We're bidding for a city buildings department whose crews reglaze schools, stations and halls. They need a battery vacuum lifter that hangs from a crane hook and carries panes of glass and smooth metal plate: 400 kg, flat or upright, with the pickup up to 50 mm off centre. One glazier must tilt the load a quarter turn and rotate it without limit, with a firm hold at each end of the tilt and at every quarter of the rotation. On a centred full-weight pane, say 2 by 3 m, he shouldn't have to push harder than 150 N at the edge. It should hang within 6 degrees of level and of plumb. The smallest pane is 1.1 m square.

They work in rain with no mains or air line, and want 40 lifts per charge. Their hooks are 20 mm thick at the seat with a 30 mm mouth. Keep it under 85 kg, and under 850 mm from the glass to its top, because station ceilings are low. The tender cites EN 13155. It wants grip of twice the load on dry glass (take friction as 0.5), and on building sites the same again after any single vacuum fault. If you can't reach that, say so and say what the crew does instead. The steelwork takes twice the load without permanent set. A flat battery must never drop a pane.

Tenders are scored on price, so aim for 4,000 euros in parts and labour, at 300 a year. The city keeps these for years and wants wearing parts from any catalogue. We're a steel fabrication and machining shop. We can pay for a few simple moulds, not for a set of press tools, and two fitters do all the assembly.

**Design reasoning**

**What the load asks**

The pane weighs 400 × 9.81 = 3.92 kN. With about 78 kg of lifter, the hook carries 4.7 kN. A pickup 50 mm off centre adds 3,924 × 0.05 = 196 N m, which the rotation hold must resist when the pane is upright. With the pane flat, the pad nearest the load bears 981 + 196/0.88 = about 1,200 N. Upright is the hard case for grip, since only friction carries the pane.

**Four pads, and how big**

Four 300 mm pads sit 440 mm from the middle on diagonal arms. They cover 922 mm square, so they fit the 1.1 m pane. Each seals inside a 292 mm lip. At 65 kPa, where the alarm starts, that gives 66,970 mm² × 0.065 = 4.35 kN, or 17.4 kN for four. At friction 0.5 they hold 8.7 kN upright, 2.2 times the load. Pads of 250 mm with the same lip would hold only 1.5 times.

Opposite pads share a vacuum circuit, so losing one circuit leaves a balanced pair. That pair holds 2.2 times the load flat but only 1.1 times upright. Reaching twice would take pads of about 400 mm. They have 1.8 times the area, need bigger moulds, and leave 39 mm to the edge of the smallest pane instead of 89. I keep 300 mm and accept a strapping rule for heavy upright panes on sites.

**Tilting without lifting the pane**

A plain hinge beside the head, 126 mm above the glass, would need 3,924 × 0.126 = 494 N m to hold the pane upright. That is nearly 500 N at the edge of a 2 m pane. A hinge in the plane of the glass balances, but needs a yoke reaching round the pads. A motor would do the work, but it costs money and mass.

Instead, two 200 mm links and two 190 mm struts cross between the head and the lifting arm. The head turns 102° against the arm. The distance from eye to glass centre is 733 mm flat, about 727 mm midway and 731 mm upright, so the load hardly rises. I estimate 100 N m at most, or 100 N at the edge of a 2 m pane, still to be tested.

The struts run inside the head's two side plates and the links outside, so they pass each other. As a pair, the links carry up to about 15 kN and the struts about 12 kN. Each 20 mm pin end runs in a PTFE-lined bush 10 mm long: 7,500/(20 × 10) = 38 MPa with the load centred, and no greasing.

**The arm's length is set from both sides**

Flat, the eye is 42.5 mm off the spindle axis and 732 mm up, so the pane hangs atan(42.5/732) = 3.3° off level. Upright, the eye is 58 mm out from the glass at 729 mm: 4.6° off plumb. An arm 100 mm shorter would hang 7° off plumb. At this length the top is 757 mm above the glass.

The arm is 50 × 50 × 6 mm S355 tube, beside the head and cranked back over it. Partway through the tilt, the load line passes up to 275 mm from the tube just above its foot. That gives 4.7 kN × 0.275 = 1.29 kN m on 12.5 cm³, or 103 MPa. The off-centre load adds 16 MPa and the direct pull 5 MPa. The total of 124 MPa leaves a factor of 2.9 to yield.

**Turning on two catalogue bearings**

A slewing ring would tie the city to its maker. Two 30208 taper roller bearings on a 40 mm spindle are sold everywhere. Upright, about 4.5 kN acts 81 mm from the lower cup's middle. Taking only the 18.5 mm between cup middles as the span, the lower bearing sees 4.5 × (81 + 18.5)/18.5 = 24 kN. The catalogue static rating is over 60 kN. Both cups press into one through bore against a circlip, and shims between the cones set the preload.

**One latch, used twice**

The price target decides this: tilt and rotation each get a latch of the same bolt, guide, spring and lever. The 16 mm bolt enters one of four holes on a 100 mm radius for rotation: 196/0.1 = 2 kN. For tilt it sits 80 mm from the link's pivot. I size that for 590 N m at the pivot, the load times 150 mm: 590/0.08 = 7.4 kN, or 37 MPa in shear. Its nose reaches 7.5 mm into the hole and the lever draws it 9 mm. Two stop pins end the tilt one degree past the latch holes.

**Frame, boxes and rail**

The frame is a 400 mm square of 50 × 40 × 4 mm tube with an arm through each corner. The loaded arm sees 1,200 N × 0.182 m = 218 N m, or 31 MPa. A flat plate body would be heavier for the same stiffness.

Each side carries a folded 1.5 mm steel box: controls, vacuum tanks, pumps, battery. A rail of 25 mm tube gives the glazier his grip, with 31 mm for fingers above the control box.

**How 300 a year shapes the pieces**

Plates are laser cut, tubes sawn, boxes folded and pins turned, all without moulds or press tools. Holes that must line up across a weld are finished after welding. At 1,200 pads a year moulds pay: the pad plate is gravity die cast in A356 with 5° draft and then turned, and the sealing ring is drawn as an EPDM moulding, which a catalogue ring is to replace. Mats and gaskets need only steel-rule dies.

Each pad rocks 7.5° on a 12 mm bolt and floats 7 mm on four springs. At full float the springs bear about 1,380 N, above the 1,200 N worst case, so the pads share the load before any reaches its stop.

**Vacuum that stays when the current goes**

Each circuit has its own pump, check valve, 0.9 litre tank, filter, gauge and vacuum switch. The valves are bistable: a pulse moves them, and without current they stay put. A flat battery therefore moves no valve. Release takes two actions, selector and button together or two radio channels. If either vacuum or the battery voltage drops, a beacon and sounder start, with a 9 V reserve behind them.

The pumps draw 3.5 A each. Forty lifts at a minute of pumping use 40 × 7/60 = 4.7 Ah of the 12 Ah lead battery. Lead is heavier than lithium but cheap and easy to replace.

**Hoses and cables stay on the frame**

All vacuum and electrical parts turn with the frame, so nothing crosses the rotation or tilt joints. Coiled 8 mm hoses follow the pads. The others run along the frame's sides, most of them in holders, clear of the arm's foot. Plugs are keyed. The battery's and the main switch's work either way round; otherwise only leads with the same pin-out share a type.

**Assembly and service**

Weld and coat the frame and the arm. Fit the index ring, then lower the head with its bearings onto the spindle and lock the nut. Build the linkage on the arm, lower it over the head, and dowel and screw the side plates. Fill the boxes, connect the hoses and leads inside and close the lids, fit pads and rail, connect the pads' hoses, then leak-test and load-test. Filter bowls unscrew from outside, each pad comes off with one bolt and one hose, and the rail lifts off after four screws.

**Check against the brief**

- 400 kg, 50 mm off centre, twice the load without set: the arm tube has a factor of 2.9; the whole load path is to be proof-tested, and the fatigue of the foot's welds worked out for the city's yearly lifts.
- Grip of twice the load: to be worked out again for the catalogue ring. With the ring drawn, at 65 kPa, it is 2.2 times upright with the pane centred but only about 2.0 with the pickup 50 mm off; more when flat. For a margin, the new ring must seal a wider circle or the alarm start at a deeper vacuum. For metal plate no friction is given, so its grip has to be measured.
- The same after one vacuum fault, also with the ring drawn: flat, 2.2 centred and about 2.0 off centre, to be worked out again with the strapping limits below; missed upright, at 1.1 or less. On building sites, upright panes over 200 kg (220 kg if well centred), and all wet ones, are also strapped to the frame. A single strap would let the pane slide out after a quarter turn, so two that cross must come with the lifter, and the pad arms need eyes for them, each strap and its eyes sized to hold the whole pane. A strap that only runs round two edges to an eye at each end would slip along with a sliding pane, gaining below what it loses above, so how each is held fast at the edges has to be worked out; how they come off as the pane is set is to be tested.
- Flat battery never drops the pane: to be tested. The valves stay as they are and the alarm sounds, but leakage decides how long the pads hold. The crew must then set the pane down, and the measured holding time must cover that.
- Quarter-turn tilt, endless rotation, holds: met. The pane turns 90 + 3.3 − 4.6 = 89°, within the 6° allowed at each end; nothing stops the rotation; the latches hold at both ends and every 90°, with 37 MPa at most in their bolts.
- Push under 150 N: to be tested; estimate 100 N in the tilt, without its damper.
- Within 6°: met for a centred pane, 3.3° and 4.6° to the glass face. Flat with the pickup 50 mm off, it is up to atan(92.5/732) = 7.2°: missed, if the city wants the limit kept there too. The eye would then have to move 16 mm toward the spindle axis.
- 1.1 m pane: met, 922 mm.
- Under 850 mm: met, 757 mm.
- Under 85 kg: estimated at 78 kg before dampers and straps, which leaves 7 kg for them; to be weighed with them.
- Hook: met at seat and mouth, with a 27 mm waist and a 21 mm land; its room beside a tall upright pane is to be tested.
- 40 lifts per charge: to be tested; the 4.7 Ah leave out the electronics' draw between lifts and the capacity that lead loses at 7 A.
- Rain: gaskets, glands and vent membranes fitted; to be tested.
- Catalogue wearing parts: met for bearings, bushes, filters, pumps and battery; missed for sealing rings, mats, lid gaskets, pad springs, the hook spool and latch parts, which come from us. The pads must take a sealing ring from a catalogue, and their grip be worked out again; for the rest we ask the city whether drawings that any shop can work from will do.
- A few simple moulds: met, one casting die besides the steel-rule dies; the rubber mould goes once the sealing ring comes from a catalogue.
- 4,000 euros, and the hours of two fitters: not costed; parts and hours have to be priced before we bid.
- EN 13155 as a whole: to be tested.

Weak spots: there is no brake between the tilt's ends or the rotation's quarters, so the glazier must stay with the pane. With the pickup 50 mm off, a pane that he lets go can swing about the spindle with 196 N m when upright, and tilt with up to 196 + 100 = 296 N m: dampers between head and link and between head and frame must slow it, their size to be worked out with the push still under 150 N. Upright, the arm's foot stands 324 mm off the glass, which is deep for narrow scaffolds. A tall pane passes 58 mm from the eye's axis, so the hook and hoist must be slim there; we ask the city for their outline and for the room on its scaffolds. There is no emergency stop; the main switch cuts pumps and valves and leaves the pads as they are.

Open points, none of them drawn yet in the model below:

- Dampers for tilt and rotation: hold up release.
- Straps, their hold on the pane's edges and their eyes: hold up release.
- Catalogue sealing ring, and the city's answer on the other wearing parts: hold up release, as the pad's casting die and its grip depend on the ring.
- Any move of the eye or of the arm's foot, which waits for the city's answers on hang, hook and scaffolds: holds up release.

design.py (build123d, millimetres) builds the pieces and their assembly, and ends with product, the parts list, where each made piece names the folder of its shop programs. Its other words: bodies: what moves as one, the first standing still; joins: how the copies of a body hold; joints: a tree, each at 0 in the pose drawn; after: joints that move first; holds_by: the pair that keeps a setting, or hand, or load; stops: copies that meet at the end of a range; loops: pins that close a linkage; followers: pushed along until they touch; springs: their two ends; cables: drawn only; order: each copy with the way it comes from, and how far; show: about six seconds of the product at work; stands: false if it is held, hung or bolted down; mounted: what a wall, door or bench holds; carries: the load of its use; yearly: how many are made in a year; spec: the ratings, loads, sizes and flows of such a product; drives: what moves each axis; tools: tool points with their payload. Part 1 of 4:

FILE: design.py
"""Battery vacuum lifter for glass and plate: 400 kg on four pads, tilted and rotated by hand."""
import math

from build123d import *


# Sizes count in the frame's own axes: z up from the pads' lips, y along the tilt axis, x toward the control box.
YAW = -45  # the frame's turn under the hook
TILT_RANGE, TILT_OVER = 122, 1  # the links' swing, which tilts the frame a quarter turn; the stops lie a degree past the latch's two holes
PAYLOAD = 400  # kg
TAPPED = {3: 0.5, 4: 0.7, 5: 0.8, 6: 1, 8: 1.25, 10: 1.5, 12: 1.75, 16: 2}  # metric coarse pitches
G14, G14_PITCH, G14_CORE = 13.16, 1.337, 11.8  # ISO 228 G1/4 port
G18, G18_PITCH, G18_CORE = 9.73, 0.907, 8.8  # ISO 228 G1/8 port
M8_SINK = 17.92  # countersink of ISO 10642 M8
LEAD = 0.5  # lead-in chamfer
EDGE_BREAK = 0.4  # on cut edges that a hand meets

# Frame: a square of tube with an arm at each corner
TUBE_W, TUBE_H, TUBE_WALL, TUBE_R = 50, 40, 4, 6
ARM_Z = 56  # the tubes' middle
FRAME_LOW, FRAME_TOP = ARM_Z - TUBE_H / 2, ARM_Z + TUBE_H / 2
FRAME_OUT = 200  # from the middle to a side's outer face
FRAME_IN = FRAME_OUT - TUBE_W
SIDE_MID = FRAME_OUT - TUBE_W / 2
SIDE_L = 2 * SIDE_MID - TUBE_W * math.sqrt(2)  # along its middle, between the mitres
ARM_ANGLES = (45, 135, 225, 315)
ARM_IN, ARM_OUT = FRAME_IN * math.sqrt(2) - TUBE_W / 2, 560
PAD_OUT, SOCKET_OUT = 440, 507  # the pad's bolt; the pin hole for an extension arm
ARM_HOLE = 12.5
HOLDER_X, HOLDER_Y = 75, 188  # screws of the hose holders; the holes also vent the tubes
CENTRE_Z, CENTRE_T = 46, 10
CENTRE_TOP = CENTRE_Z + CENTRE_T

# Handrail: six corners of an octagon, open toward the lifting arm
RAIL_D, RAIL_WALL, RAIL_BEND = 25, 2, 75
RAIL_Z, RAIL_APOTHEM, RAIL_SHIFT = 148, 392, -45  # 31 mm of room for fingers over the control box
RAIL_END = 45  # past the middle of the last sides
POST_DIP = 6.5  # the saddle's horns under the rail's axis
FOOT_H, POST_SPIGOT_D, POST_SPIGOT_L, POST_SCREW_AT = 28, 20.5, 25, 12  # the rail lifts out of four feet
POST_H = RAIL_Z - FRAME_TOP - FOOT_H - POST_DIP
POST_OUT = [RAIL_APOTHEM + RAIL_SHIFT * math.cos(math.radians(a)) for a in ARM_ANGLES]

# Rotation: a spindle on the frame, in two taper roller bearings 30208 (ISO 355)
BEARING_BORE, BEARING_OD, BEARING_T, CONE_W, CUP_W = 40, 80, 19.75, 18, 16
ROLLERS, ROLLER_D, CUP_ANGLE, ROLLER_LEAN, ROLLER_APEX, ROLLER_OUT = 17, 9.4, 13.86, 11.99, -131, 144.4
SEAL_D, SEAL_W, SEAL_Z, SEAL_LEAD = 60, 8, 58.5, 2
CONE_Z = 69  # the lower cone's back
CLIP_Z, CLIP_T, CLIP_GROOVE, CLIP_GROOVE_W = CONE_Z + BEARING_T, 2.5, 83.5, 2.65  # DIN 472, 80 x 2.5
WASHER_Z, TAB_WASHER_T, BEARING_NUT_H = CLIP_Z + CLIP_T + BEARING_T, 1.25, 9  # MB 8 and KM 8
SHIM_D, SHIM_T = 50, WASHER_Z - CONE_Z - 2 * CONE_W  # DIN 988, between the cones: the stack sets their preload
SPIGOT_D, SPIGOT_PLAY, SPINDLE_HEAD_D, SPINDLE_HEAD_H = 62, 0.4, 78, 6  # the centre plate rests on the head, which is welded round its rim
ABUTMENT_D, ABUTMENT_H = 49, 2
SPINDLE_L, SPINDLE_PITCH, SPINDLE_RELIEF_D, SPINDLE_RELIEF_W = 76.5, 1.5, 37.6, 3
SEAT_FROM, SEAT_TO, SEAT_PLAY = CONE_Z - CENTRE_Z, WASHER_Z - CENTRE_Z - 2, 0.02  # g6: the cones slide on, and the nut clamps them
KEYWAY_W, KEYWAY_FLOOR, KEYWAY_FROM = 6.2, 17.2, SEAT_TO + 1
INDEX_R, INDEX_T, INDEX_W = 100, 8, 36
RING_SCREWS, RING_DOWELS, DOWEL_D, DOWEL_L = (45, 135, 225, 315), (22.5, 202.5), 8, 16

# Head: turns on the spindle, and carries the tilt linkage between two plates
HEAD_Z = 80  # its origin, on the spindle's axis
HEAD_L, HEAD_W, HEAD_R, HEAD_LOW, HEAD_TOP = 104, 106, 12, -22, 44
TAIL_W, TAIL_T, TAIL_FILLET = 56, 12, 11
LATCH_GAP = 2
TAIL_LOW = CENTRE_TOP + INDEX_T + LATCH_GAP - HEAD_Z
HEAD_BORE, BORE_LEAD = BEARING_OD - 0.03, 1  # N7
CAP_D, CAP_T, CAP_PILOT, CAP_PILOT_PLAY, CAP_HOLLOW_D, CAP_SCREW_R, CAP_SCREW_ANGLE = 103, 6, 2, 0.1, 72, 46, 30
SIDE_T, SIDE_HALF, SIDE_LOW, SIDE_WAIST, SIDE_CORNER = 10, 45, 60, 95, 8  # side plate and quadrant, in the frame's x and z
SIDE_FRONT, SIDE_TOPS = 95, (166, 200)  # the side plate's top edge rises toward its front
SIDE_FIX_X, SIDE_SCREW_Z, SIDE_DOWEL_Z, SIDE_DOWEL_DEEP = 30, (76, 108), 92, 9
QUADRANT_R, QUADRANT_LOBE_R, QUADRANT_BACK = 98, 20, 125  # the lobe surrounds the upright stop pin

# Lifting arm
BAR, BAR_WALL, BAR_R = 50, 6, 9  # hot-finished hollow section, EN 10210
BAR_X, BAR_LOW, KNEE_Z = -175, 175, 706  # the bar's foot is open, and drains it
CRANK, STUB_L, EYE_OUT = 11, 62, 135  # the head's rise; its tube and its pin from the knee
MITRE = (90 - CRANK) / 2
BAR_L = KNEE_Z - BAR_LOW
STUB_CAP, STUB_CAP_T = 45, 4
EYE_T, EYE_TAIL, EYE_FILLET = 10, 42, 4
EYE_HOLE, EYE_PLAY, EYE_HEAD_D, EYE_HEAD_H, EYE_THREAD, EYE_THREAD_L, SPLIT_AT, SPLIT_D = 20, 0.1, 26, 3, 16, 20, 13.5, 4
EYE_RELIEF_D, EYE_RELIEF_W = 13, 4  # the thread runs out in it
EYE_GRIP = BAR + 2 * EYE_T
SPOOL_D, SPOOL_WAIST, SPOOL_L, SPOOL_RIM, SPOOL_FLANK = 34, 27, 49, 4, 10
CHEEK_T, CHEEK_R, CHEEK_LAND, CHEEK_LAP, CHEEK_CORNER = 12, 24, 10, 66, 6  # lapped on the bar's sides, with a ledge for the 6 mm weld
CHEEK_OUT = BAR / 2 + CHEEK_T
BOSS_D, BOSS_PLAY, BOSS_BORE = 35, 0.4, 21

# Tilt linkage: two links and two struts cross between head and arm, so that the frame tilts about a point near the glass.
# Places are the frame's x and z
LINK_PIVOT, LINK_L, LINK_ANGLE = (66, 126), 200, 154
STRUT_PIVOT, STRUT_L, STRUT_ANGLE = (32, 156), 190, 186.5
ARM_LEAN = 12  # of the arm under the hook, with the pane upright
LINK_T, LINK_R, LOBE_R, STRUT_W, STRUT_R, STRUT_FILLET = 12, 17, 28, 28, 19, 20
PIN_D, PIN_PLAY, PIN_SPIGOT, PIN_SPIGOT_PLAY, PIN_THREAD, PIN_THREAD_L, HEEL_D = 20, 0.03, 16, 0.02, 12, 19, 26
PIN_WASHER = (13, 24, 2.5)
BUSH_D, BUSH_L, BUSH_FLANGE_D, BUSH_WALL, BUSH_SEAT = 23, 10, 30, 1.5, 11  # ISO 3547 flanged bush, PTFE lined: it runs dry
SIDE_OUT = HEAD_W / 2 + SIDE_T
LINK_IN, STRUT_IN = SIDE_OUT + LATCH_GAP, CHEEK_OUT + LATCH_GAP
LINK_OUT, STRUT_OUT = LINK_IN + LINK_T, STRUT_IN + LINK_T
LATCH_R, LATCH_TURN = 80, -20  # the tilt latch on its link
STOP_D, STOP_L = 16, 20

# Latch, the same for tilt and rotation; z = 0 is the seat of its guide
BOLT_D, BOLT_PLAY, BOLT_HOLE, BOLT_NOSE, BOLT_TOP, BOLT_LEAD = 16, 0.05, 16.5, 21.5, 62, 1.5
COLLAR_D, COLLAR_H, LATCH_TRAVEL = 24, 4, 9
BOLT_SLOT_W, BOLT_SLOT_FROM = 5.6, 28
GUIDE_D, GUIDE_H, GUIDE_FLANGE_D, GUIDE_FLANGE_T, GUIDE_SCREW_R, GUIDE_SCREWS = 30, 47, 52, 5, 20, (60, 180, 300)
GUIDE_ROOM_D, GUIDE_SPRING_D, GUIDE_SPRING_TO, GUIDE_SLOT_W, GUIDE_SLOT_Z, GUIDE_NIPPLE_Z = 24.5, 22, 32, 6.5, 38, 39
LEVER_T, LEVER_L, LEVER_W, LEVER_RISE, LEVER_SWING, LEVER_PIN_D, LEVER_HOLE, KNOB_HOLE = 5, 80, 20, 20, 42, 6, 6.2, 6.6
CAM_R, CAM_ANGLE = 20.5, 143  # the cam ends at its longest arm, so that the spring shuts the latch even when it is dry
CAM_THROW = LATCH_TRAVEL / (math.sin(math.radians(CAM_ANGLE)) - math.sin(math.radians(CAM_ANGLE + LEVER_SWING)))
LEVER_Z = GUIDE_SLOT_Z + CAM_R - CAM_THROW * math.sin(math.radians(CAM_ANGLE))
LATCH_SPRING = dict(wire=1.6, outer=20.4, active_coils=5, free_length=46, fitted_length=GUIDE_SPRING_TO - COLLAR_H)

# Pads
PAD_D, LIP_W, LIP_T = 300, 4, 1.5
PLATE_D, PLATE_Z, WEB_T, RIM_H, RIM_W, PLATE_FILLET, PLATE_DRAFT = 256, 7, 7, 12, 13, 3, 5
PLATE_TOP = PLATE_Z + WEB_T
GROOVE_FROM, GROOVE_W, GROOVE_DEEP = 3, 4, 4  # holds the sealing ring
RIBS, RIB_FROM, RIB_W, RIB_H, RIB_FILLET = 8, 92, 6, 3.5, 2
RING_LOW, RING_TOP, RING_WALL, RING_KNEE = 4.5, 17.5, 6, (138, 9.5)
RING_BORE, TONGUE_W = 251, 4.6  # stretched 2 % over the plate, and squeezed 13 % in its groove
FACE_D, FACE_T, FACE_PORT_D, FACE_KEY_D = 246, 3, 14, 7
CHANNEL_R, CHANNEL_DEEP, CHANNEL_TO = 4, 1.5, 123  # under the mat, from the port to the lip
PORT_Y, PORT_BOSS_D, SCREEN_D, SCREEN_T, SCREEN_SEAT = -75, 26, 18, 1, 2.5  # the screen lies above the channel
BRACKET_T, BRACKET_R, EAR_IN, EAR_W, EAR_TOP_R, EAR_SHOULDER, EAR_HOLE = 6, 10, 25.7, 72, 15, 22, 12.5
BRACKET_L, BRACKET_W, BRACKET_RELIEF, BRACKET_CORNER = 140, 114, 4, 10
EAR_H = ARM_Z - PLATE_TOP
STUD_AT, STUD_D, STUD_HOLE, STUD_STEP_D, STUD_AF, STUD_HEAD, STUD_THREAD = (55, 42), 16, 16.5, 18, 24, 3.5, 16.5
STUD_SEAT_D, STUD_SEAT, STUD_EDGE = 16.2, 1, 0.3  # the stud stands on the plate, in a spot face
STUD_SEAL, STUD_GROOVE = (8, 1), (10.6, 0.8)  # an O-ring in its foot shuts the screw's hole, squeezed 20 %
PAD_FLOAT, PAD_ROCK = 7, 7.5
PAD_SPRING = dict(wire=3.2, outer=25, active_coils=3, free_length=30, fitted_length=27)  # four bear 1380 N at the end of the float
STUD_L = BRACKET_T + PAD_SPRING["fitted_length"]
MOUNT_D, MOUNT_L = 12, 65  # ISO 7379 shoulder screw

# Boxes: a folded tray, a gasket and a flat lid each; a tray's origin is the middle of its underside
SHEET_T, SHEET_R, FLANGE_W, FLANGE_SCREW, CORNER_RELIEF, CORNER_GAP = 1.5, 1.5, 17, 9.5, 1, 0.2
GASKET_T, GASKET_SIDE, GASKET_HOLE, LID_T, LID_R, LID_HOLE, LID_STANDOFF = 3, 8, 7.5, 2, 3, 4.5, 4
GASKET_GAP = LID_STANDOFF - SHEET_T  # the lid seats on its standoffs, with the gasket squeezed 17 %
CONTROL_BOX, TANK_BOX, PUMP_BOX, BATTERY_BOX = (205, 270, 64), (235, 260, 72), (200, 120, 78), (210, 120, 106)
LID_SCREW_INSET, LID_SCREW_PITCH = 20, 130
M3_STANDOFF, M4_STANDOFF, M5_STANDOFF, M4_STUD = 4.2, 7.1, 7.1, 4  # holes for self-clinching parts
FLOOR_STANDOFF, FIXING_HOLE, FIXING_T = 4, 4.5, 3  # under receiver, backup battery and terminal block
GLAND_HOLE, PANEL_HOLE, FUSE_HOLE, CHARGE_HOLE = 12.3, 22.3, 15.3, 16.2
GROMMET, PORT_GROMMET, BOWL_GROMMET = (14, 10), (22, 14), (26, 19)  # hole and bore
MEMBRANE = (66, 64, 0.5)  # behind each set of vents: it passes air and keeps rain out

# Battery box inside
BATTERY = (151, 98, 95)  # 12 V 12 Ah sealed lead block
BATTERY_TABS, BATTERY_TAB_H = (62, 30), 6
CLAMP_W, CLAMP_T, CLAMP_R, CLAMP_LIP, CLAMP_END, CLAMP_HOLE, CLAMP_PLAY = 30, 2, 2, 16, 7, 5.5, 1
CLAMP_STANDOFF, STANDOFF_OFF = 20, 4.7  # the standoffs stand at both ends of what is clamped
SPACER_AF, SPACER_STUD, SPACER_THREAD, BATTERY_SPACER, TANK_SPACER = 8, 8, 10, 80, 45
FOAM, FOAM_INSET = (40, CLAMP_W, 5), 4  # squeezed 30 % between the clamp and what it holds
FUSE_AT, CHARGE_AT, BATTERY_GLAND = (89, 55), (89, 22), (89, 58)
BATTERY_VENT_Z = 68
STRIP_AT, STRIP = (85, -22), (12, 28, 14)

# Tank box inside
TANK_W, TANK_H, TANK_WALL, TANK_R, TANK_L = 120, 60, 3, 5, 150
TANK_CAP_T, TANK_PORT_CAP_T, TANK_CAP_INSET = 3, 6, 1.5
TANK_X, TANK_Y, TANK_PORT = -86, TANK_W / 2, (25, 18)
TANK_PORT_X = TANK_X + TANK_L + TANK_PORT_CAP_T
TANK_PORT_Z = SHEET_T + TANK_H / 2 + TANK_PORT[1]
TANK_PAIR = (TANK_CAP_T + TANK_L + TANK_PORT_CAP_T, 2 * TANK_W)
TANK_CLAMP_X = TANK_PORT_X - TANK_PAIR[0] / 2

# Pump box inside
PUMP_X, PUMP_CASE, PUMP_CASE_Y, PUMP_HEAD_H, PUMP_MOTOR_D, PUMP_MOTOR_L, PUMP_AXIS = 32, (50, 44, 40), -28, 14, 40, 56, 21
PUMP_SCREWS, PUMP_NIPPLE_X, PUMP_NIPPLE_L, PUMP_LEAD = (18, 14), -11, 14, (8, 53, 30)
PUMP_SHAFT_D, ARMATURE_D, ARMATURE_L, PUMP_THROW = 5, 28, 30, 2.5
PUMP_FRONT = PUMP_CASE_Y + PUMP_CASE[1] / 2
PUMP_NIPPLE_Z = PUMP_CASE[2] + PUMP_HEAD_H / 2
CARRIER, CARRIER_CORNER, BUFFER_AT, BUFFER_D, BUFFER_H, BUFFER_PLATE, BUFFER_BUSH, BUFFER_NUT, BUFFER_STUD = (160, 104, 3), 6, (70, 40), 15, 15, 1.5, 6.2, 4, 10
PUMP_Z = SHEET_T + BUFFER_H + CARRIER[2]
PUMP_GLANDS, PUMP_GLAND_Z, PUMP_VENT_Z = (-24, -2), 61, 40

# Control box inside
MANIFOLD, MANIFOLD_X, MANIFOLD_STANDOFF, MANIFOLD_SCREW = (30, 248, 25), 18, 10, (10.5, 110)
MANIFOLD_Z = MANIFOLD_STANDOFF + MANIFOLD[2] / 2
GAUGE_Y, SENSOR_Y, VALVE_Y, PORT_THREAD = -22, -68, 98, 10
FILTER_D, FILTER_L, FILTER_AF, FILTER_NECK = 22, 28, 17, 24
BOWL_D, BOWL_L, BOWL_THREAD, BOWL_THREAD_L = 19, 38, 16, 7  # the bowl stands out through the wall, where it is seen and unscrewed
FILTER_X = MANIFOLD_X + MANIFOLD[0] / 2 + FILTER_L / 2
VALVE, COIL = (28, 30, 24), (26, 40, 26)
VALVE_X = FILTER_X + FILTER_L / 2 + VALVE[0] / 2
VALVE_HOSE_Y = (VALVE_Y, -48)  # where the hoses leave for the tanks
GAUGE_D, SENSOR_W, DIAL_NECK, DIAL_H = 39, 30, 8, 26
DIAL_PLAY, DIAL_GRIP, DIAL_BAND, METER_ROOM = 2, 0.6, 84, 33  # the lid's windows are wider than the dials; the gasket's middle band grips them
PANEL_X, PANEL_Y = -60, dict(selector=-28, release=3, lamp=34, main=65)
METER_AT, PANEL_DEEP, METER_DEEP = (18, 50), 42, 24
BEACON_AT, BEACON_UP, CONTROL_GLANDS, CONTROL_GLAND_Z, SUPPLY_GLAND = (72, 51), 8, (12, 34), 51, (76, 51)
RECEIVER, RECEIVER_AT, BACKUP, BACKUP_AT, EAR_SCREW = (40, 56, 14), (-62, 91), (32, 56, 18), (-62, 8), 33
AERIAL_AT, AERIAL_D, AERIAL_H, SOUNDER_AT, STUB_HOLE = (-76, -118), 5, 58, (10, 94), 8.2
VENTS, VENT_PITCH, VENT_W, VENT_L, VENT_Y = 6, 10, 4, 56, 32
BOARD, BOARD_AT, BOARD_STANDOFF, BOARD_HOLE = (56, 168, 1.6), (70, -45), 8, 3.2
BOARD_HOLES = [(0, 67), (12, 18), (-12, 13), (-4, -30), (-12, -79), (12, -79)]
POWER_SOCKETS = dict(battery=(11, 77), main=(-14, 77))  # XT60
PUMP_SOCKETS = dict(pump_a=(1, 57), pump_b=(1, 38))  # XT30
POWER_PINS, PUMP_PINS = (4.5, 7.2), (2.7, 5)  # hole and pitch
LEFT_ROW, RIGHT_ROW = -22, 10
JST = {"XH": dict(pitch=2.5, width=5.8, ends=4.9, height=10, amperes=3), "PH": dict(pitch=2, width=4.5, ends=3.9, height=8, amperes=2),
       "XA": dict(pitch=2.5, width=6.4, ends=5, height=10, amperes=3)}  # headers with their plugs in
# Series, poles and places. Only leads with the same pin-out share a plug, so that none fits a socket where it would do harm
SIGNAL_SOCKETS = {
    "Small socket": ("XH", 2, dict(sounder=(LEFT_ROW, -72), beacon=(RIGHT_ROW, -68))),
    "Selector socket": ("XH", 3, dict(selector=(LEFT_ROW, -30))),
    "Wide socket": ("XH", 4, dict(valve_b=(LEFT_ROW, -59), valve_a=(RIGHT_ROW, -26))),
    "Backup socket": ("PH", 2, dict(backup=(LEFT_ROW, 12))),
    "Lamp socket": ("PH", 3, dict(lamp=(LEFT_ROW, -8.5))),
    "Sensor socket": ("PH", 4, dict(sensor_b=(RIGHT_ROW, -40.5), sensor_a=(RIGHT_ROW, -55))),
    "Release socket": ("XA", 2, dict(release=(LEFT_ROW, -18))),
    "Meter socket": ("XA", 3, dict(meter=(LEFT_ROW, 2))),
    "Radio socket": ("XA", 4, dict(radio=(LEFT_ROW, -44.5)))}
SOCKET_ROWS = {"Power socket": (POWER_SOCKETS, (15.6, 8.2, 20)), "Pump socket": (PUMP_SOCKETS, (10.2, 5.2, 16)),
               **{name: (places, (JST[series]["width"], JST[series]["ends"] + (poles - 1) * JST[series]["pitch"], JST[series]["height"]))
                  for name, (series, poles, places) in SIGNAL_SOCKETS.items()}}  # places and size

# Hoses: polyurethane 8 x 6
HOSE_D, HOSE_BEND, COIL_R = 8, 25, 26
ELBOW_H, ELBOW_REACH, FITTING_L, CHECK_L, FITTING_AF, FITTING_THREAD = 15.5, 23.5, 21, 26, 16, 7
LONG_ELBOW_H, LONG_FITTING_L = 29.5, 30  # through the control box's walls
LANES, LANE_H, HOLDER = (157, 167, 177), 6, (12, 44, 12)  # hoses along the frame's sides

LOW, HIGH = (Align.CENTER, Align.CENTER, Align.MIN), (Align.CENTER, Align.CENTER, Align.MAX)


def polar(r, angle):
    return r * math.cos(math.radians(angle)), r * math.sin(math.radians(angle))


def corners(x, y):
    return [(x, y), (-x, y), (-x, -y), (x, -y)]


def tangent(point, radius, side):
    """Where a line from the point touches a circle about the origin."""
    return polar(radius, math.degrees(math.atan2(point[1], point[0]) + side * math.acos(radius / math.hypot(*point))))


def beyond(point, r, angle):
    return tuple(a + b for a, b in zip(point, polar(r, angle)))


def facing(first, second):
    """The angle that a line faces which runs anticlockwise round two circles, (centre, radius), from the first to the second."""
    (a, ra), (b, rb) = first, second
    return math.degrees(math.atan2(b[1] - a[1], b[0] - a[0]) - math.acos((ra - rb) / math.dist(a, b)))


def belt(*circles):
    """The outline that is drawn taut round these circles, (centre, radius), listed anticlockwise."""
    runs = []
    for (a, ra), (b, rb) in zip(circles, circles[1:] + circles[:1]):
        out = facing((a, ra), (b, rb))
        runs.append((beyond(a, ra, out), beyond(b, rb, out), out))
    with BuildSketch() as outline:
        with BuildLine():
            for (centre, r), (start, end, out), (_, last, before) in zip(circles, runs, runs[-1:] + runs):
                ThreePointArc(last, beyond(centre, r, before + (out - before) % 360 / 2), start)
                Line(start, end)
        make_face()
    return outline.sketch


def turned(*half_section):
    """Adds a body of revolution about z."""
    with BuildPart() as body:
        with BuildSketch(Plane.XZ):
            Polygon(*half_section, align=None)
        revolve(axis=Axis.Z)
    add(body.part)


def hole(at, into, d, depth, sink=0):
    """Cuts a hole from the point, with a 90 degree countersink of that diameter."""
    with Locations(Plane(at, z_dir=into)):
        Cylinder(d / 2, depth, align=LOW, mode=Mode.SUBTRACT)
        if sink:
            Cone(sink / 2, d / 2, (sink - d) / 2, align=LOW, mode=Mode.SUBTRACT)


def drill_depth(d, thread):
    return thread + 2 * TAPPED[d]


def tapped(at, into, d, thread):
    """Cuts a blind tapped hole, with the core hole under it."""
    hole(at, into, d, thread)
    hole(at, into, round(d - TAPPED[d], 1), drill_depth(d, thread))


def hexagon(af, z, height):
    """Adds a hexagon on that level."""
    with BuildPart() as body:
        with BuildSketch(Plane.XY.offset(z)):
            RegularPolygon(af / 2, 6, major_radius=False)
        extrude(amount=height)
    add(body.part)


def drum(d, z0, z1, mode=Mode.ADD):
    with Locations((0, 0, z0)):
        Cylinder(d / 2, z1 - z0, align=LOW, mode=mode)


def hollow_section(w, h, wall, r):
    with BuildSketch() as section:
        RectangleRounded(w, h, r)
        RectangleRounded(w - 2 * wall, h - 2 * wall, r - wall, mode=Mode.SUBTRACT)
    return section.sketch


# ---------------------------------------------------------------- frame

def make_pad_arm():
    with BuildPart() as arm:
        extrude(Plane.YZ * hollow_section(TUBE_W, TUBE_H, TUBE_WALL, TUBE_R), ARM_OUT - ARM_IN)
        chamfer(arm.faces().sort_by(Axis.X)[-1].edges(), EDGE_BREAK)  # the open end
        for out in (PAD_OUT, SOCKET_OUT):
            hole((out - ARM_IN, -TUBE_W / 2, 0), (0, 1, 0), ARM_HOLE, TUBE_W)
    return arm.part


def make_frame_side():
    with BuildPart() as side:
        extrude(Plane.YZ * hollow_section(TUBE_W, TUBE_H, TUBE_WALL, TUBE_R), FRAME_OUT, both=True)
        for end in (1, -1):
            split(bisect_by=Plane((end * SIDE_L / 2, 0, 0), z_dir=(-end, 1, 0)))
            hole((end * HOLDER_X, HOLDER_Y - SIDE_MID, TUBE_H / 2), (0, 0, -1), 4, TUBE_WALL)  # M4
    return side.part


def make_centre_plate():
    with BuildPart() as plate:
        with BuildSketch():
            Rectangle(2 * FRAME_IN, 2 * FRAME_IN)
            Rectangle(2 * ARM_IN, 2 * ARM_IN, rotation=45, mode=Mode.INTERSECT)
            Circle((SPIGOT_D + SPIGOT_PLAY) / 2, mode=Mode.SUBTRACT)
            with Locations(*[polar(INDEX_R, a) for a in RING_SCREWS]):
                Circle(8 / 2, mode=Mode.SUBTRACT)  # M8
            with Locations(*[polar(INDEX_R, a) for a in RING_DOWELS]):
                Circle(DOWEL_D / 2, mode=Mode.SUBTRACT)
        extrude(amount=CENTRE_T)
    return plate.part


def make_spindle():
    land, seat, relief, thread = SEAT_FROM - ABUTMENT_H, (BEARING_BORE - SEAT_PLAY) / 2, SPINDLE_RELIEF_D / 2, BEARING_BORE / 2
    with BuildPart() as spindle:
        turned((0, -SPINDLE_HEAD_H), (SPINDLE_HEAD_D / 2 - LEAD, -SPINDLE_HEAD_H), (SPINDLE_HEAD_D / 2, LEAD - SPINDLE_HEAD_H), (SPINDLE_HEAD_D / 2, 0),
               (SPIGOT_D / 2, 0), (SPIGOT_D / 2, CENTRE_T - 2 * LEAD), (SEAL_D / 2, CENTRE_T),
               (SEAL_D / 2, land - SEAL_LEAD), ((SEAL_D - SEAL_LEAD) / 2, land), (ABUTMENT_D / 2, land), (ABUTMENT_D / 2, SEAT_FROM), (seat, SEAT_FROM),
               (seat, SEAT_TO), (relief, SEAT_TO), (relief, SEAT_TO + SPINDLE_RELIEF_W), (thread, SEAT_TO + SPINDLE_RELIEF_W),
               (thread, SPINDLE_L - SPINDLE_PITCH), (thread - SPINDLE_PITCH, SPINDLE_L), (0, SPINDLE_L))  # M40 x 1.5
        with BuildSketch(Plane.YZ.offset(KEYWAY_FLOOR)):  # for the washer's tab
            SlotCenterPoint((0, SPINDLE_L), (0, KEYWAY_FROM), KEYWAY_W)
        extrude(amount=seat, mode=Mode.SUBTRACT)
    return spindle.part


def make_index_ring():
    with BuildPart() as ring:
        with BuildSketch():
            Circle(INDEX_R + INDEX_W / 2)
            Circle(INDEX_R - INDEX_W / 2, mode=Mode.SUBTRACT)
        extrude(amount=INDEX_T)
        for angle in range(0, 360, 90):
            hole((*polar(INDEX_R, angle), INDEX_T), (0, 0, -1), BOLT_HOLE, INDEX_T, BOLT_HOLE + 2 * LEAD)
        for angle in RING_SCREWS:
            hole((*polar(INDEX_R, angle), INDEX_T), (0, 0, -1), 8.5, INDEX_T, M8_SINK)
        for angle in RING_DOWELS:
            hole((*polar(INDEX_R, angle), INDEX_T), (0, 0, -1), DOWEL_D, INDEX_T)
    return ring.part


def make_rail_foot():
    with BuildPart() as foot:
        drum(RAIL_D, 0, FOOT_H)
        drum(RAIL_D - 2 * RAIL_WALL, 0, FOOT_H, Mode.SUBTRACT)
        hole((RAIL_D / 2, 0, FOOT_H - POST_SCREW_AT), (-1, 0, 0), 6.6, RAIL_D / 2)
    return foot.part


def make_rail_post():
    """z = 0 is the shoulder, which stands on the foot."""
    spigot = POST_SPIGOT_D / 2
    with BuildPart() as post:
        turned((0, -POST_SPIGOT_L), (spigot - 2 * LEAD, -POST_SPIGOT_L), (spigot, 2 * LEAD - POST_SPIGOT_L), (spigot, 0), (RAIL_D / 2, 0), (RAIL_D / 2, POST_H), (0, POST_H))
        hole((spigot, 0, -POST_SCREW_AT), (-1, 0, 0), 6, POST_SPIGOT_D)  # M6
        hole((0, -RAIL_D, POST_H + POST_DIP), (0, 1, 0), RAIL_D, 2 * RAIL_D)  # the saddle
    return post.part


def on_rail(angle, along):
    """A point on the rail's side that faces that angle, from the side's middle anticlockwise."""
    return Vector(*polar(RAIL_APOTHEM, angle)) + Vector(*polar(along, angle + 90))


RAIL_SIDE = 2 * RAIL_APOTHEM * math.tan(math.radians(22.5))
RAIL_CORNERS = [on_rail(-135, -RAIL_END), *[on_rail(a, RAIL_SIDE / 2) for a in range(-135, 135, 45)], on_rail(135, RAIL_END)]


def make_handrail():
    with BuildPart() as rail:
        with BuildLine() as path:
            FilletPolyline(*RAIL_CORNERS, radius=RAIL_BEND)
        with BuildSketch(Plane(RAIL_CORNERS[0], z_dir=RAIL_CORNERS[1] - RAIL_CORNERS[0])):
            Circle(RAIL_D / 2)
            Circle(RAIL_D / 2 - RAIL_WALL, mode=Mode.SUBTRACT)
        sweep(path=path.line)
    return rail.part


# ---------------------------------------------------------------- head

def head_outline(tail):
    with BuildSketch() as outline:
        RectangleRounded(HEAD_L, HEAD_W, HEAD_R)
        if tail:
            SlotCenterPoint((-INDEX_R / 2, 0), (0, 0), TAIL_W)
            fillet([v for v in outline.vertices() if abs(v.X + HEAD_L / 2) < 0.01 and abs(abs(v.Y) - TAIL_W / 2) < 0.01], TAIL_FILLET)
    return outline.sketch


TAIL_SCREWS = [(x - INDEX_R, y) for x, y in (polar(GUIDE_SCREW_R, a) for a in GUIDE_SCREWS)]
CAP_SCREWS = corners(*polar(CAP_SCREW_R, CAP_SCREW_ANGLE))
SIDE_SCREWS = [(side * SIDE_FIX_X, z) for side in (1, -1) for z in SIDE_SCREW_Z]
SIDE_DOWELS = [(side * SIDE_FIX_X, SIDE_DOWEL_Z) for side in (1, -1)]
CAP_THREAD, SIDE_THREAD = 12, 13


def make_head():
    with BuildPart() as head:
        extrude(Pos(0, 0, HEAD_LOW) * head_outline(False), HEAD_TOP - HEAD_LOW, dir=(0, 0, 1))
        extrude(Pos(0, 0, TAIL_LOW) * head_outline(True), TAIL_T, dir=(0, 0, 1))
        for z, way in ((HEAD_TOP, -1), (HEAD_LOW, 1)):  # one bore for both cups and the seal
            hole((0, 0, z), (0, 0, way), HEAD_BORE, HEAD_TOP, HEAD_BORE + 2 * BORE_LEAD)
        hole((0, 0, CLIP_Z - HEAD_Z), (0, 0, 1), CLIP_GROOVE, CLIP_GROOVE_W)
        for side in (1, -1):
            for x, z in SIDE_SCREWS:
                tapped((x, side * HEAD_W / 2, z - HEAD_Z), (0, -side, 0), 8, SIDE_THREAD)
            for x, z in SIDE_DOWELS:
                hole((x, side * HEAD_W / 2, z - HEAD_Z), (0, -side, 0), DOWEL_D, SIDE_DOWEL_DEEP)
        for at in CAP_SCREWS:
            tapped((*at, HEAD_TOP), (0, 0, -1), 5, CAP_THREAD)
        hole((-INDEX_R, 0, TAIL_LOW + TAIL_T), (0, 0, -1), BOLT_D, TAIL_T, BOLT_D + 2 * LEAD)
        for at in TAIL_SCREWS:
            hole((*at, TAIL_LOW), (0, 0, 1), 5, TAIL_T)
    return head.part


def make_bearing_cap():
    pilot = (BEARING_OD - CAP_PILOT_PLAY) / 2
    with BuildPart() as cap:
        turned((0, 0), (CAP_HOLLOW_D / 2, 0), (CAP_HOLLOW_D / 2, -CAP_PILOT), (pilot - LEAD, -CAP_PILOT), (pilot, LEAD - CAP_PILOT), (pilot, 0),
               (CAP_D / 2, 0), (CAP_D / 2, CAP_T - LEAD), (CAP_D / 2 - LEAD, CAP_T), (0, CAP_T))
        hole((0, 0, 0), (0, 0, 1), 6, CAP_T)  # M6 for the grease nipple
        for at in CAP_SCREWS:
            hole((*at, 0), (0, 0, 1), 5.5, CAP_T)
    return cap.part


LATCH_HOLES = [beyond(LINK_PIVOT, LATCH_R, LINK_ANGLE - tilt) for tilt in (0, TILT_RANGE)]
STOPS = [beyond(beyond(LINK_PIVOT, LATCH_R, angle), LOBE_R + STOP_D / 2, angle + side * 90)
         for angle, side in ((LINK_ANGLE + TILT_OVER, 1), (LINK_ANGLE - TILT_RANGE - TILT_OVER, -1))]  # the link's lobe meets a pin at each end
SIDE_FOOT = [(-SIDE_HALF, SIDE_LOW), (SIDE_HALF, SIDE_LOW), (SIDE_HALF, SIDE_WAIST)]


def side_holes(z, way):
    """Cuts what side plate and quadrant share, from the outer face at that level."""
    hole((*LINK_PIVOT, z), (0, 0, way), BUSH_D, SIDE_T, BUSH_D + 2 * LEAD)
    hole((*STRUT_PIVOT, z), (0, 0, way), PIN_D, SIDE_T)
    for at in SIDE_SCREWS:
        hole((*at, z), (0, 0, way), 8.5, SIDE_T, M8_SINK)
    for at in SIDE_DOWELS:
        hole((*at, z), (0, 0, way), DOWEL_D, SIDE_T)


def make_side_plate():
    with BuildPart() as plate:
        with BuildSketch() as outline:
            Polygon(*SIDE_FOOT, (SIDE_FRONT, SIDE_WAIST), (SIDE_FRONT, SIDE_TOPS[1]), (-SIDE_HALF, SIDE_TOPS[0]), align=None)
            fillet(outline.vertices(), SIDE_CORNER)
        extrude(amount=SIDE_T)
        side_holes(SIDE_T, -1)
    return plate.part


def make_quadrant():
    back, lobe = (-SIDE_HALF, QUADRANT_BACK), STOPS[1]
    touch = Vector(LINK_PIVOT) + Vector(tangent((back[0] - LINK_PIVOT[0], back[1] - LINK_PIVOT[1]), QUADRANT_R, -1))
    under = Vector(lobe) + Vector(tangent((SIDE_HALF - lobe[0], SIDE_WAIST - lobe[1]), QUADRANT_LOBE_R, 1))
    out = facing((lobe, QUADRANT_LOBE_R), (LINK_PIVOT, QUADRANT_R))
    over, rim = beyond(lobe, QUADRANT_LOBE_R, out), beyond(LINK_PIVOT, QUADRANT_R, out)
    with BuildPart() as quadrant:
        with BuildSketch() as outline:
            with BuildLine():
                Polyline(touch, back, *SIDE_FOOT, under)
                ThreePointArc(under, beyond(lobe, QUADRANT_LOBE_R, 0), over)
                Line(over, rim)
                ThreePointArc(rim, beyond(LINK_PIVOT, QUADRANT_R, 90), touch)
            make_face()
            fillet(outline.vertices().filter_by(lambda v: v.X < SIDE_HALF + 1 and v.Y < QUADRANT_BACK + 1), SIDE_CORNER)
        extrude(amount=SIDE_T, dir=(0, 0, 1))
        side_holes(0, 1)
        for at in LATCH_HOLES:
            hole((*at, 0), (0, 0, 1), BOLT_HOLE, SIDE_T, BOLT_HOLE + 2 * LEAD)
        for at in STOPS:
            hole((*at, 0), (0, 0, 1), STOP_D, SIDE_T)
    return quadrant.part


# ---------------------------------------------------------------- tilt linkage

LINK_EYES = [(0, 0), (LINK_L, 0)]
LINK_SCREWS = [beyond((LATCH_R, 0), GUIDE_SCREW_R, LATCH_TURN + a) for a in GUIDE_SCREWS]


def make_tilt_link():
    with BuildPart() as link:
        with BuildSketch():
            SlotCenterPoint((LINK_L / 2, 0), (0, 0), 2 * LINK_R)
            with Locations(*LINK_EYES):
                Circle(PIN_SPIGOT / 2, mode=Mode.SUBTRACT)
        extrude(amount=LINK_T)
    return link.part


def make_latch_link():
    lobe = ((LATCH_R, 0), LOBE_R)
    outline = belt((LINK_EYES[0], LINK_R), lobe, (LINK_EYES[1], LINK_R), lobe)
    with BuildPart() as link:
        extrude(outline, LINK_T, dir=(0, 0, 1))
        for at, d in ((LATCH_R, 0), BOLT_D), *((at, PIN_SPIGOT) for at in LINK_EYES), *((at, 5) for at in LINK_SCREWS):  # M5
            hole((*at, 0), (0, 0, 1), d, LINK_T)
    return link.part


def make_tilt_strut():
    """It turns on the heel pin in a bush, and is clamped on the strut pin."""
    with BuildPart() as strut:
        with BuildSketch() as outline:
            SlotCenterPoint((STRUT_L / 2, 0), (0, 0), STRUT_W)
            with Locations((0, 0), (STRUT_L, 0)):
                Circle(STRUT_R)
            fillet(outline.vertices().filter_by(lambda v: abs(abs(v.Y) - STRUT_W / 2) < 0.01), STRUT_FILLET)
        extrude(amount=LINK_T)
        hole((0, 0, LINK_T), (0, 0, -1), BUSH_D, LINK_T, BUSH_D + 2 * LEAD)
        hole((STRUT_L, 0, 0), (0, 0, 1), PIN_SPIGOT, LINK_T)
    return strut.part


def pin_end(shoulder):
    """Half the section of a pin that clamps a link or strut against each shoulder, from the shoulder out."""
    r, spigot, step, tip = (PIN_D - PIN_PLAY) / 2, (PIN_SPIGOT - PIN_SPIGOT_PLAY) / 2, shoulder + LINK_T - LEAD, 0.75 * TAPPED[PIN_THREAD]
    return [(r, shoulder - STUD_EDGE), (r - STUD_EDGE, shoulder), (spigot, shoulder), (spigot, step - LEAD), (spigot - LEAD, step), (PIN_THREAD / 2, step),
            (PIN_THREAD / 2, step + PIN_THREAD_L - tip), (PIN_THREAD / 2 - tip, step + PIN_THREAD_L), (0, step + PIN_THREAD_L)]  # M12


def double_ended(half):
    with BuildPart() as pin:
        turned(*[(r, -z) for r, z in half[::-1]], *half)
    return pin.part


def make_tilt_pin():
    return double_ended(pin_end(LINK_IN))


def make_strut_pin():
    return double_ended(pin_end(STRUT_IN))


HEEL_SHOULDER, HEEL_END = STRUT_IN - LEAD, SIDE_OUT - LEAD


def make_heel_pin():
    """Its thick middle keeps it between the struts; its ends lie flush in side plate and quadrant, where the links pass."""
    r = (PIN_D - PIN_PLAY) / 2
    return double_ended([(HEEL_D / 2, HEEL_SHOULDER), (r, HEEL_SHOULDER), (r, HEEL_END - 2 * LEAD), (r - 2 * LEAD, HEEL_END), (0, HEEL_END)])


# ---------------------------------------------------------------- latches

def make_latch_bolt():
    r = (BOLT_D - BOLT_PLAY) / 2
    with BuildPart() as bolt:
        turned((0, -BOLT_NOSE), (r - BOLT_LEAD, -BOLT_NOSE), (r, BOLT_LEAD - BOLT_NOSE), (r, 0), (COLLAR_D / 2, 0), (COLLAR_D / 2, COLLAR_H),
               (r, COLLAR_H), (r, BOLT_TOP - LEAD), (r - LEAD, BOLT_TOP), (0, BOLT_TOP))
        with BuildSketch(Plane.YZ):  # the fork for the lever's cam
            SlotCenterPoint((0, BOLT_TOP), (0, BOLT_SLOT_FROM), BOLT_SLOT_W)
        extrude(amount=BOLT_D, both=True, mode=Mode.SUBTRACT)
        hole((0, -BOLT_D, LEVER_Z), (0, 1, 0), LEVER_PIN_D, 2 * BOLT_D)
    return bolt.part


def make_latch_guide():
    with BuildPart() as guide:
        turned((0, 0), (GUIDE_FLANGE_D / 2, 0), (GUIDE_FLANGE_D / 2, GUIDE_FLANGE_T), (GUIDE_D / 2, GUIDE_FLANGE_T),
               (GUIDE_D / 2, GUIDE_H - LEAD), (GUIDE_D / 2 - LEAD, GUIDE_H), (0, GUIDE_H))
        hole((0, 0, 0), (0, 0, 1), GUIDE_ROOM_D, COLLAR_H + LATCH_TRAVEL, GUIDE_ROOM_D + 2 * LEAD)  # its floor stops the bolt
        hole((0, 0, 0), (0, 0, 1), GUIDE_SPRING_D, GUIDE_SPRING_TO)
        hole((0, 0, 0), (0, 0, 1), BOLT_D, GUIDE_H)
        with Locations((0, 0, GUIDE_SLOT_Z)):  # the cam runs in this slot
            Box(2 * GUIDE_D, GUIDE_SLOT_W, GUIDE_H, align=LOW, mode=Mode.SUBTRACT)
        for angle in GUIDE_SCREWS:
            hole((*polar(GUIDE_SCREW_R, angle), 0), (0, 0, 1), 5.5, GUIDE_FLANGE_T)
        hole((0, GUIDE_D / 2, GUIDE_NIPPLE_Z), (0, -1, 0), 6, GUIDE_D / 2)  # M6 for the grease nipple
    return guide.part


KNOB_AT, CAM_AT = polar(LEVER_L, LEVER_RISE), polar(CAM_THROW, CAM_ANGLE)
FORK_EDGE = math.sqrt((BOLT_D - BOLT_PLAY) ** 2 - BOLT_SLOT_W ** 2) / 2
LEVER_STOP_AT = polar((FORK_EDGE + LEVER_PIN_D / 2) / math.cos(math.radians(LEVER_SWING / 2)), 180 - LEVER_SWING / 2)


def make_latch_lever():
    with BuildPart() as lever:
        with BuildSketch():
            with Locations(CAM_AT):
                Circle(CAM_R)
            SlotCenterPoint(polar(LEVER_L / 2, LEVER_RISE), KNOB_AT, LEVER_W)
            Circle(LEVER_HOLE / 2, mode=Mode.SUBTRACT)
            with Locations(LEVER_STOP_AT):  # a pin here meets the bolt's fork at both ends of the swing
                Circle(LEVER_PIN_D / 2, mode=Mode.SUBTRACT)
            with Locations(KNOB_AT):
                Circle(KNOB_HOLE / 2, mode=Mode.SUBTRACT)
        extrude(amount=LEVER_T)
    return lever.part


def coil_spring(wire, outer, fitted_length, **_):
    """Drawn as the tube that its coils fill when fitted."""
    with BuildPart() as spring:
        drum(outer, 0, fitted_length)
        drum(outer - 2 * wire, 0, fitted_length, Mode.SUBTRACT)
    return spring.part


def make_latch_spring():
    return coil_spring(**LATCH_SPRING)


# ---------------------------------------------------------------- lifting arm

def make_lifting_bar():
    with BuildPart() as bar:
        extrude(hollow_section(BAR, BAR, BAR_WALL, BAR_R), BAR_L + BAR)
        split(bisect_by=Plane((0, 0, BAR_L), z_dir=(-math.tan(math.radians(MITRE)), 0, -1)))
    return bar.part


def make_head_tube():
    with BuildPart() as tube:
        extrude(Pos(0, 0, -BAR) * hollow_section(BAR, BAR, BAR_WALL, BAR_R), STUB_L + BAR)
        split(bisect_by=Plane((0, 0, 0), z_dir=(-math.tan(math.radians(MITRE)), 0, 1)))
    return tube.part


def make_head_cap():
    with BuildPart() as cap:
        with BuildSketch():
            RectangleRounded(STUB_CAP, STUB_CAP, BAR_R - (BAR - STUB_CAP) / 2)
        extrude(amount=STUB_CAP_T)
    return cap.part


EYE_AT = polar(EYE_OUT, CRANK)


def make_eye_cheek():
    knee, eye, across = BAR / 2 * math.tan(math.radians(MITRE)), Vector(EYE_AT), Vector(polar(BAR / 2, CRANK + 90))
    with BuildPart() as cheek:
        with BuildSketch() as outline:
            with BuildLine():
                Polyline(eye + across, (-BAR / 2, knee), (-BAR / 2, -EYE_TAIL), (BAR / 2, -EYE_TAIL), (BAR / 2, -knee), eye - across)
                ThreePointArc(eye - across, polar(EYE_OUT + BAR / 2, CRANK), eye + across)
            make_face()
            fillet(outline.vertices().filter_by_position(Axis.X, -BAR, BAR), EYE_FILLET)
            with Locations(EYE_AT):
                Circle(EYE_HOLE / 2, mode=Mode.SUBTRACT)
        extrude(amount=EYE_T, dir=(0, 0, 1))
    return cheek.part


LINK_END, STRUT_END = beyond(LINK_PIVOT, LINK_L, LINK_ANGLE), beyond(STRUT_PIVOT, STRUT_L, STRUT_ANGLE)


def make_foot_cheek():
    """Both cheeks are alike; drawn in the frame's x and z."""
    back = BAR_X - BAR / 2 + CHEEK_LAND + CHEEK_CORNER
    outline = belt((STRUT_END, CHEEK_R), (LINK_END, CHEEK_R), ((back, BAR_LOW + CHEEK_LAP - CHEEK_CORNER), CHEEK_CORNER), ((back, BAR_LOW), CHEEK_CORNER))
    with BuildPart() as cheek:
        extrude(outline, CHEEK_T, dir=(0, 0, 1))
        for at, d in (STRUT_END, BUSH_D), (LINK_END, BOSS_D + BOSS_PLAY):
            hole((*at, 0), (0, 0, 1), d, CHEEK_T)
    return cheek.part


def make_foot_boss():
    """Welded through both cheeks; it carries a bush beside each link."""
    with BuildPart() as boss:
        drum(BOSS_D, -SIDE_OUT, SIDE_OUT)
        drum(BOSS_BORE, -SIDE_OUT, SIDE_OUT, Mode.SUBTRACT)
        for side in (1, -1):
            hole((0, 0, side * SIDE_OUT), (0, 0, -side), BUSH_D, BUSH_SEAT, BUSH_D + 2 * LEAD)
    return boss.part


def make_eye_pin():
    r, end, tip = (EYE_HOLE - EYE_PLAY) / 2, EYE_GRIP + EYE_THREAD_L, 0.75 * TAPPED[EYE_THREAD]
    with BuildPart() as pin:
        turned((0, -EYE_HEAD_H), (EYE_HEAD_D / 2 - LEAD, -EYE_HEAD_H), (EYE_HEAD_D / 2, LEAD - EYE_HEAD_H), (EYE_HEAD_D / 2, 0), (r, 0),
               (r, EYE_GRIP - LEAD), (r - LEAD, EYE_GRIP), (EYE_RELIEF_D / 2, EYE_GRIP), (EYE_RELIEF_D / 2, EYE_GRIP + EYE_RELIEF_W),
               (EYE_THREAD / 2, EYE_GRIP + EYE_RELIEF_W), (EYE_THREAD / 2, end - tip), (EYE_THREAD / 2 - tip, end), (0, end))  # M16
        hole((-r, 0, EYE_GRIP + SPLIT_AT), (1, 0, 0), SPLIT_D, 2 * r)
    return pin.part

def make_hook_spool():
    """The crane's hook lies in its waist."""
    half = [(SPOOL_WAIST / 2, SPOOL_L / 2 - SPOOL_RIM - SPOOL_FLANK), (SPOOL_D / 2, SPOOL_L / 2 - SPOOL_RIM), (SPOOL_D / 2, SPOOL_L / 2), (0, SPOOL_L / 2)]
    with BuildPart() as spool:
        turned(*[(r, -z) for r, z in half[::-1]], *half)
        hole((0, 0, SPOOL_L / 2), (0, 0, -1), EYE_HOLE, SPOOL_L)
    return spool.part


# ---------------------------------------------------------------- pads

def pad_channel():
    with BuildPart() as channel:
        with Locations(Plane((0, PORT_Y, CHANNEL_DEEP - CHANNEL_R), z_dir=(0, -1, 0))):
            Cylinder(CHANNEL_R, CHANNEL_TO + PORT_Y, align=LOW)
        with Locations((0, -CHANNEL_TO, CHANNEL_DEEP - CHANNEL_R), (0, PORT_Y, CHANNEL_DEEP - CHANNEL_R)):
            Sphere(CHANNEL_R, rotation=(90, 0, 0))
    return channel.part


def pad_plate_body(stock=0):
    """The plate as cast, with that much stock on face, rim and port."""
    r, lean = PLATE_D / 2, math.tan(math.radians(PLATE_DRAFT))
    foot = r - RIM_W - lean * (RIM_H - WEB_T)
    with BuildPart() as plate:
        drum(PLATE_D, 0, WEB_T)
        with BuildSketch(Plane.XY.offset(WEB_T)):
            with PolarLocations((RIB_FROM + r - RIM_W / 2) / 2, RIBS, 180 / RIBS):
                SlotOverall(r - RIM_W / 2 - RIB_FROM, RIB_W)
        extrude(amount=RIB_H, taper=2 * PLATE_DRAFT)
        with BuildSketch(Plane.XY.offset(WEB_T)):
            with Locations((0, PORT_Y)):
                Circle(PORT_BOSS_D / 2)
        extrude(amount=RIM_H - WEB_T + stock, taper=2 * PLATE_DRAFT)
        web = plate.faces().filter_by(Plane.XY).sort_by(SortBy.AREA)[-2]
        fillet([edge for root in web.inner_wires() for edge in root.edges()], RIB_FILLET)
        with BuildSketch(Plane.XZ) as section:
            Polygon((0, -stock), (r + (stock + lean * RIM_H) * bool(stock), -stock), (r + stock, RIM_H), (r - RIM_W, RIM_H), (foot, WEB_T), (0, WEB_T), align=None)
            fillet([v for v in section.vertices() if abs(v.X - foot) < 0.01], PLATE_FILLET)
        revolve(axis=Axis.Z)
    return plate.part


def make_pad_plate():
    body, channel = pad_plate_body(), pad_channel()
    with BuildPart() as plate:
        add(body)
        chamfer(plate.edges().filter_by(GeomType.CIRCLE).group_by(SortBy.RADIUS)[-1], LEAD)  # the rim's edges, which hand and sealing ring pass
        add(channel, mode=Mode.SUBTRACT)
        with BuildSketch(Plane.XY.offset(GROOVE_FROM)):
            Circle(PLATE_D)
            Circle(PLATE_D / 2 - GROOVE_DEEP, mode=Mode.SUBTRACT)
        extrude(amount=GROOVE_W, mode=Mode.SUBTRACT)
        for at in corners(*STUD_AT):
            hole((*at, 0), (0, 0, 1), 8.5, WEB_T, M8_SINK)
            hole((*at, WEB_T), (0, 0, -1), STUD_SEAT_D, STUD_SEAT)
        hole((0, PORT_Y, 0), (0, 0, 1), G14, RIM_H)
        hole((0, PORT_Y, 0), (0, 0, 1), SCREEN_D, SCREEN_SEAT)
        with Locations((0, PORT_Y, SCREEN_SEAT)):  # the drill's point
            Cone(SCREEN_D / 2, 0, SCREEN_D / 2 / math.tan(math.radians(59)), align=LOW, mode=Mode.SUBTRACT)
    return plate.part


TONGUE = (RING_BORE / 2 - GROOVE_DEEP, PLATE_Z + GROOVE_FROM + (GROOVE_W + TONGUE_W) / 2)
RING_SECTION = [(RING_BORE / 2, RING_LOW), (PLATE_D / 2 + RING_WALL - 1, RING_LOW), (PAD_D / 2 - LIP_W, 0), (PAD_D / 2, 0), (PAD_D / 2, LIP_T), RING_KNEE,
                (PLATE_D / 2 + RING_WALL, RING_TOP), (RING_BORE / 2, RING_TOP), (RING_BORE / 2, TONGUE[1]), TONGUE, (TONGUE[0], TONGUE[1] - TONGUE_W), (RING_BORE / 2, TONGUE[1] - TONGUE_W)]
RING_BLENDS = {RING_SECTION[1]: 8, RING_KNEE: 10, RING_SECTION[6]: 3}


def make_sealing_ring():
    with BuildPart() as ring:
        with BuildSketch(Plane.XZ) as section:
            Polygon(*RING_SECTION, align=None)
            for at, radius in RING_BLENDS.items():
                fillet(section.vertices().sort_by_distance(at)[0], radius)
        revolve(axis=Axis.Z)
    return ring.part


def make_pad_face():
    """The friction mat."""
    with BuildPart() as face:
        with BuildSketch():
            Circle(FACE_D / 2)
            with Locations((0, PORT_Y)):
                Circle(FACE_PORT_D / 2, mode=Mode.SUBTRACT)
            with Locations(*corners(*STUD_AT)):  # a key reaches the studs' screws
                Circle(FACE_KEY_D / 2, mode=Mode.SUBTRACT)
        extrude(amount=FACE_T)
    return face.part


def bracket_base():
    """The flat part, with a notch beside each ear for its bend."""
    with BuildSketch() as base:
        RectangleRounded(BRACKET_L, BRACKET_W, BRACKET_CORNER)
        for side in (1, -1):
            with Locations((0, side * (EAR_IN - BRACKET_R + BRACKET_W / 2))):
                Rectangle(EAR_W + 2 * BRACKET_RELIEF, BRACKET_W, mode=Mode.SUBTRACT)
        with Locations(*corners((EAR_W + BRACKET_RELIEF) / 2, EAR_IN - BRACKET_R)):
            Circle(BRACKET_RELIEF / 2, mode=Mode.SUBTRACT)
        with Locations(*corners(*STUD_AT)):
            Circle(STUD_HOLE / 2, mode=Mode.SUBTRACT)
    return base.sketch


def bracket_ear():
    """One ear from the end of its bend up; the origin is its hole."""
    root, shoulder = BRACKET_T + BRACKET_R - EAR_H, (EAR_W / 2, EAR_SHOULDER - EAR_H)
    x, y = tangent(shoulder, EAR_TOP_R, 1)
    with BuildSketch() as ear:
        with BuildLine():
            Polyline((-x, y), (-shoulder[0], shoulder[1]), (-shoulder[0], root), (shoulder[0], root), shoulder, (x, y))
            ThreePointArc((x, y), (0, EAR_TOP_R), (-x, y))
        make_face()
        Circle(EAR_HOLE / 2, mode=Mode.SUBTRACT)
    return ear.sketch


def make_pad_bracket():
    base, ear = bracket_base(), bracket_ear()
    with BuildPart() as bracket:
        extrude(base, BRACKET_T, dir=(0, 0, 1))
        with BuildSketch(Plane.YZ):
            with Locations((EAR_IN - BRACKET_R, BRACKET_T + BRACKET_R)):
                Circle(BRACKET_R + BRACKET_T)
                Circle(BRACKET_R, mode=Mode.SUBTRACT)
                Rectangle(EAR_H, EAR_H, align=(Align.MIN, Align.MAX), mode=Mode.INTERSECT)
            mirror(about=Plane.YZ)
        extrude(amount=EAR_W / 2, both=True)
        for side in (1, -1):
            extrude(Pos(0, side * EAR_IN, EAR_H) * Rot(90, 0, 0) * ear, BRACKET_T, dir=(0, side, 0))
    return bracket.part


def make_pad_stud():
    """The bracket slides on its shank, up to the step; the spring bears under its head."""
    with BuildPart() as stud:
        turned((0, -STUD_SEAT), (STUD_D / 2 - STUD_EDGE, -STUD_SEAT), (STUD_D / 2, STUD_EDGE - STUD_SEAT), (STUD_D / 2, BRACKET_T + PAD_FLOAT),
               (STUD_STEP_D / 2, BRACKET_T + PAD_FLOAT), (STUD_STEP_D / 2, STUD_L), (0, STUD_L))
        hexagon(STUD_AF, STUD_L, STUD_HEAD)
        tapped((0, 0, -STUD_SEAT), (0, 0, 1), 8, STUD_THREAD)
        hole((0, 0, -STUD_SEAT), (0, 0, 1), *STUD_GROOVE)
    return stud.part


def make_pad_spring():
    return coil_spring(**PAD_SPRING)


# ---------------------------------------------------------------- boxes

def lid_screws(size):
    length, width, _ = size
    count = math.ceil((width - 2 * LID_SCREW_INSET) / LID_SCREW_PITCH)
    return [(side * (length / 2 - FLANGE_SCREW), (width - 2 * LID_SCREW_INSET) * (k / count - 0.5)) for side in (1, -1) for k in range(count + 1)]


def clamp_screws(held):
    return [(side * (held[0] / 2 + STANDOFF_OFF), 0) for side in (1, -1)]


BOARD_POSTS = [(BOARD_AT[0] + x, BOARD_AT[1] + y) for x, y in BOARD_HOLES]
EAR_SCREWS = [(x, y + side * EAR_SCREW) for x, y in (RECEIVER_AT, BACKUP_AT) for side in (1, -1)]
MANIFOLD_POSTS = [(side * MANIFOLD_X + x, y) for side in (1, -1) for x, y in corners(*MANIFOLD_SCREW)]
BATTERY_POSTS = clamp_screws(BATTERY)
TANK_POSTS = [(TANK_CLAMP_X + x, y) for x, y in clamp_screws(TANK_PAIR)]
TANK_PORTS = [side * (TANK_Y + way * TANK_PORT[0]) for side in (1, -1) for way in (1, -1)]
PUMP_INLETS = [side * PUMP_X + PUMP_NIPPLE_X for side in (1, -1)]
VALVE_HOSE_Z = MANIFOLD_Z + VALVE[2] / 2 + ELBOW_H


def vents(middle, count):
    return [(0, middle + VENT_PITCH * (k - (count - 1) / 2), VENT_W, VENT_L) for k in range(count)]


# Holes of the trays, by face: (x, y, d) in the floor, (along the wall, z, d) in a wall; a fourth size makes a slot of that length
PORT_HOLES = [(side * MANIFOLD_X, MANIFOLD_Z, PORT_GROMMET[0]) for side in (1, -1)]
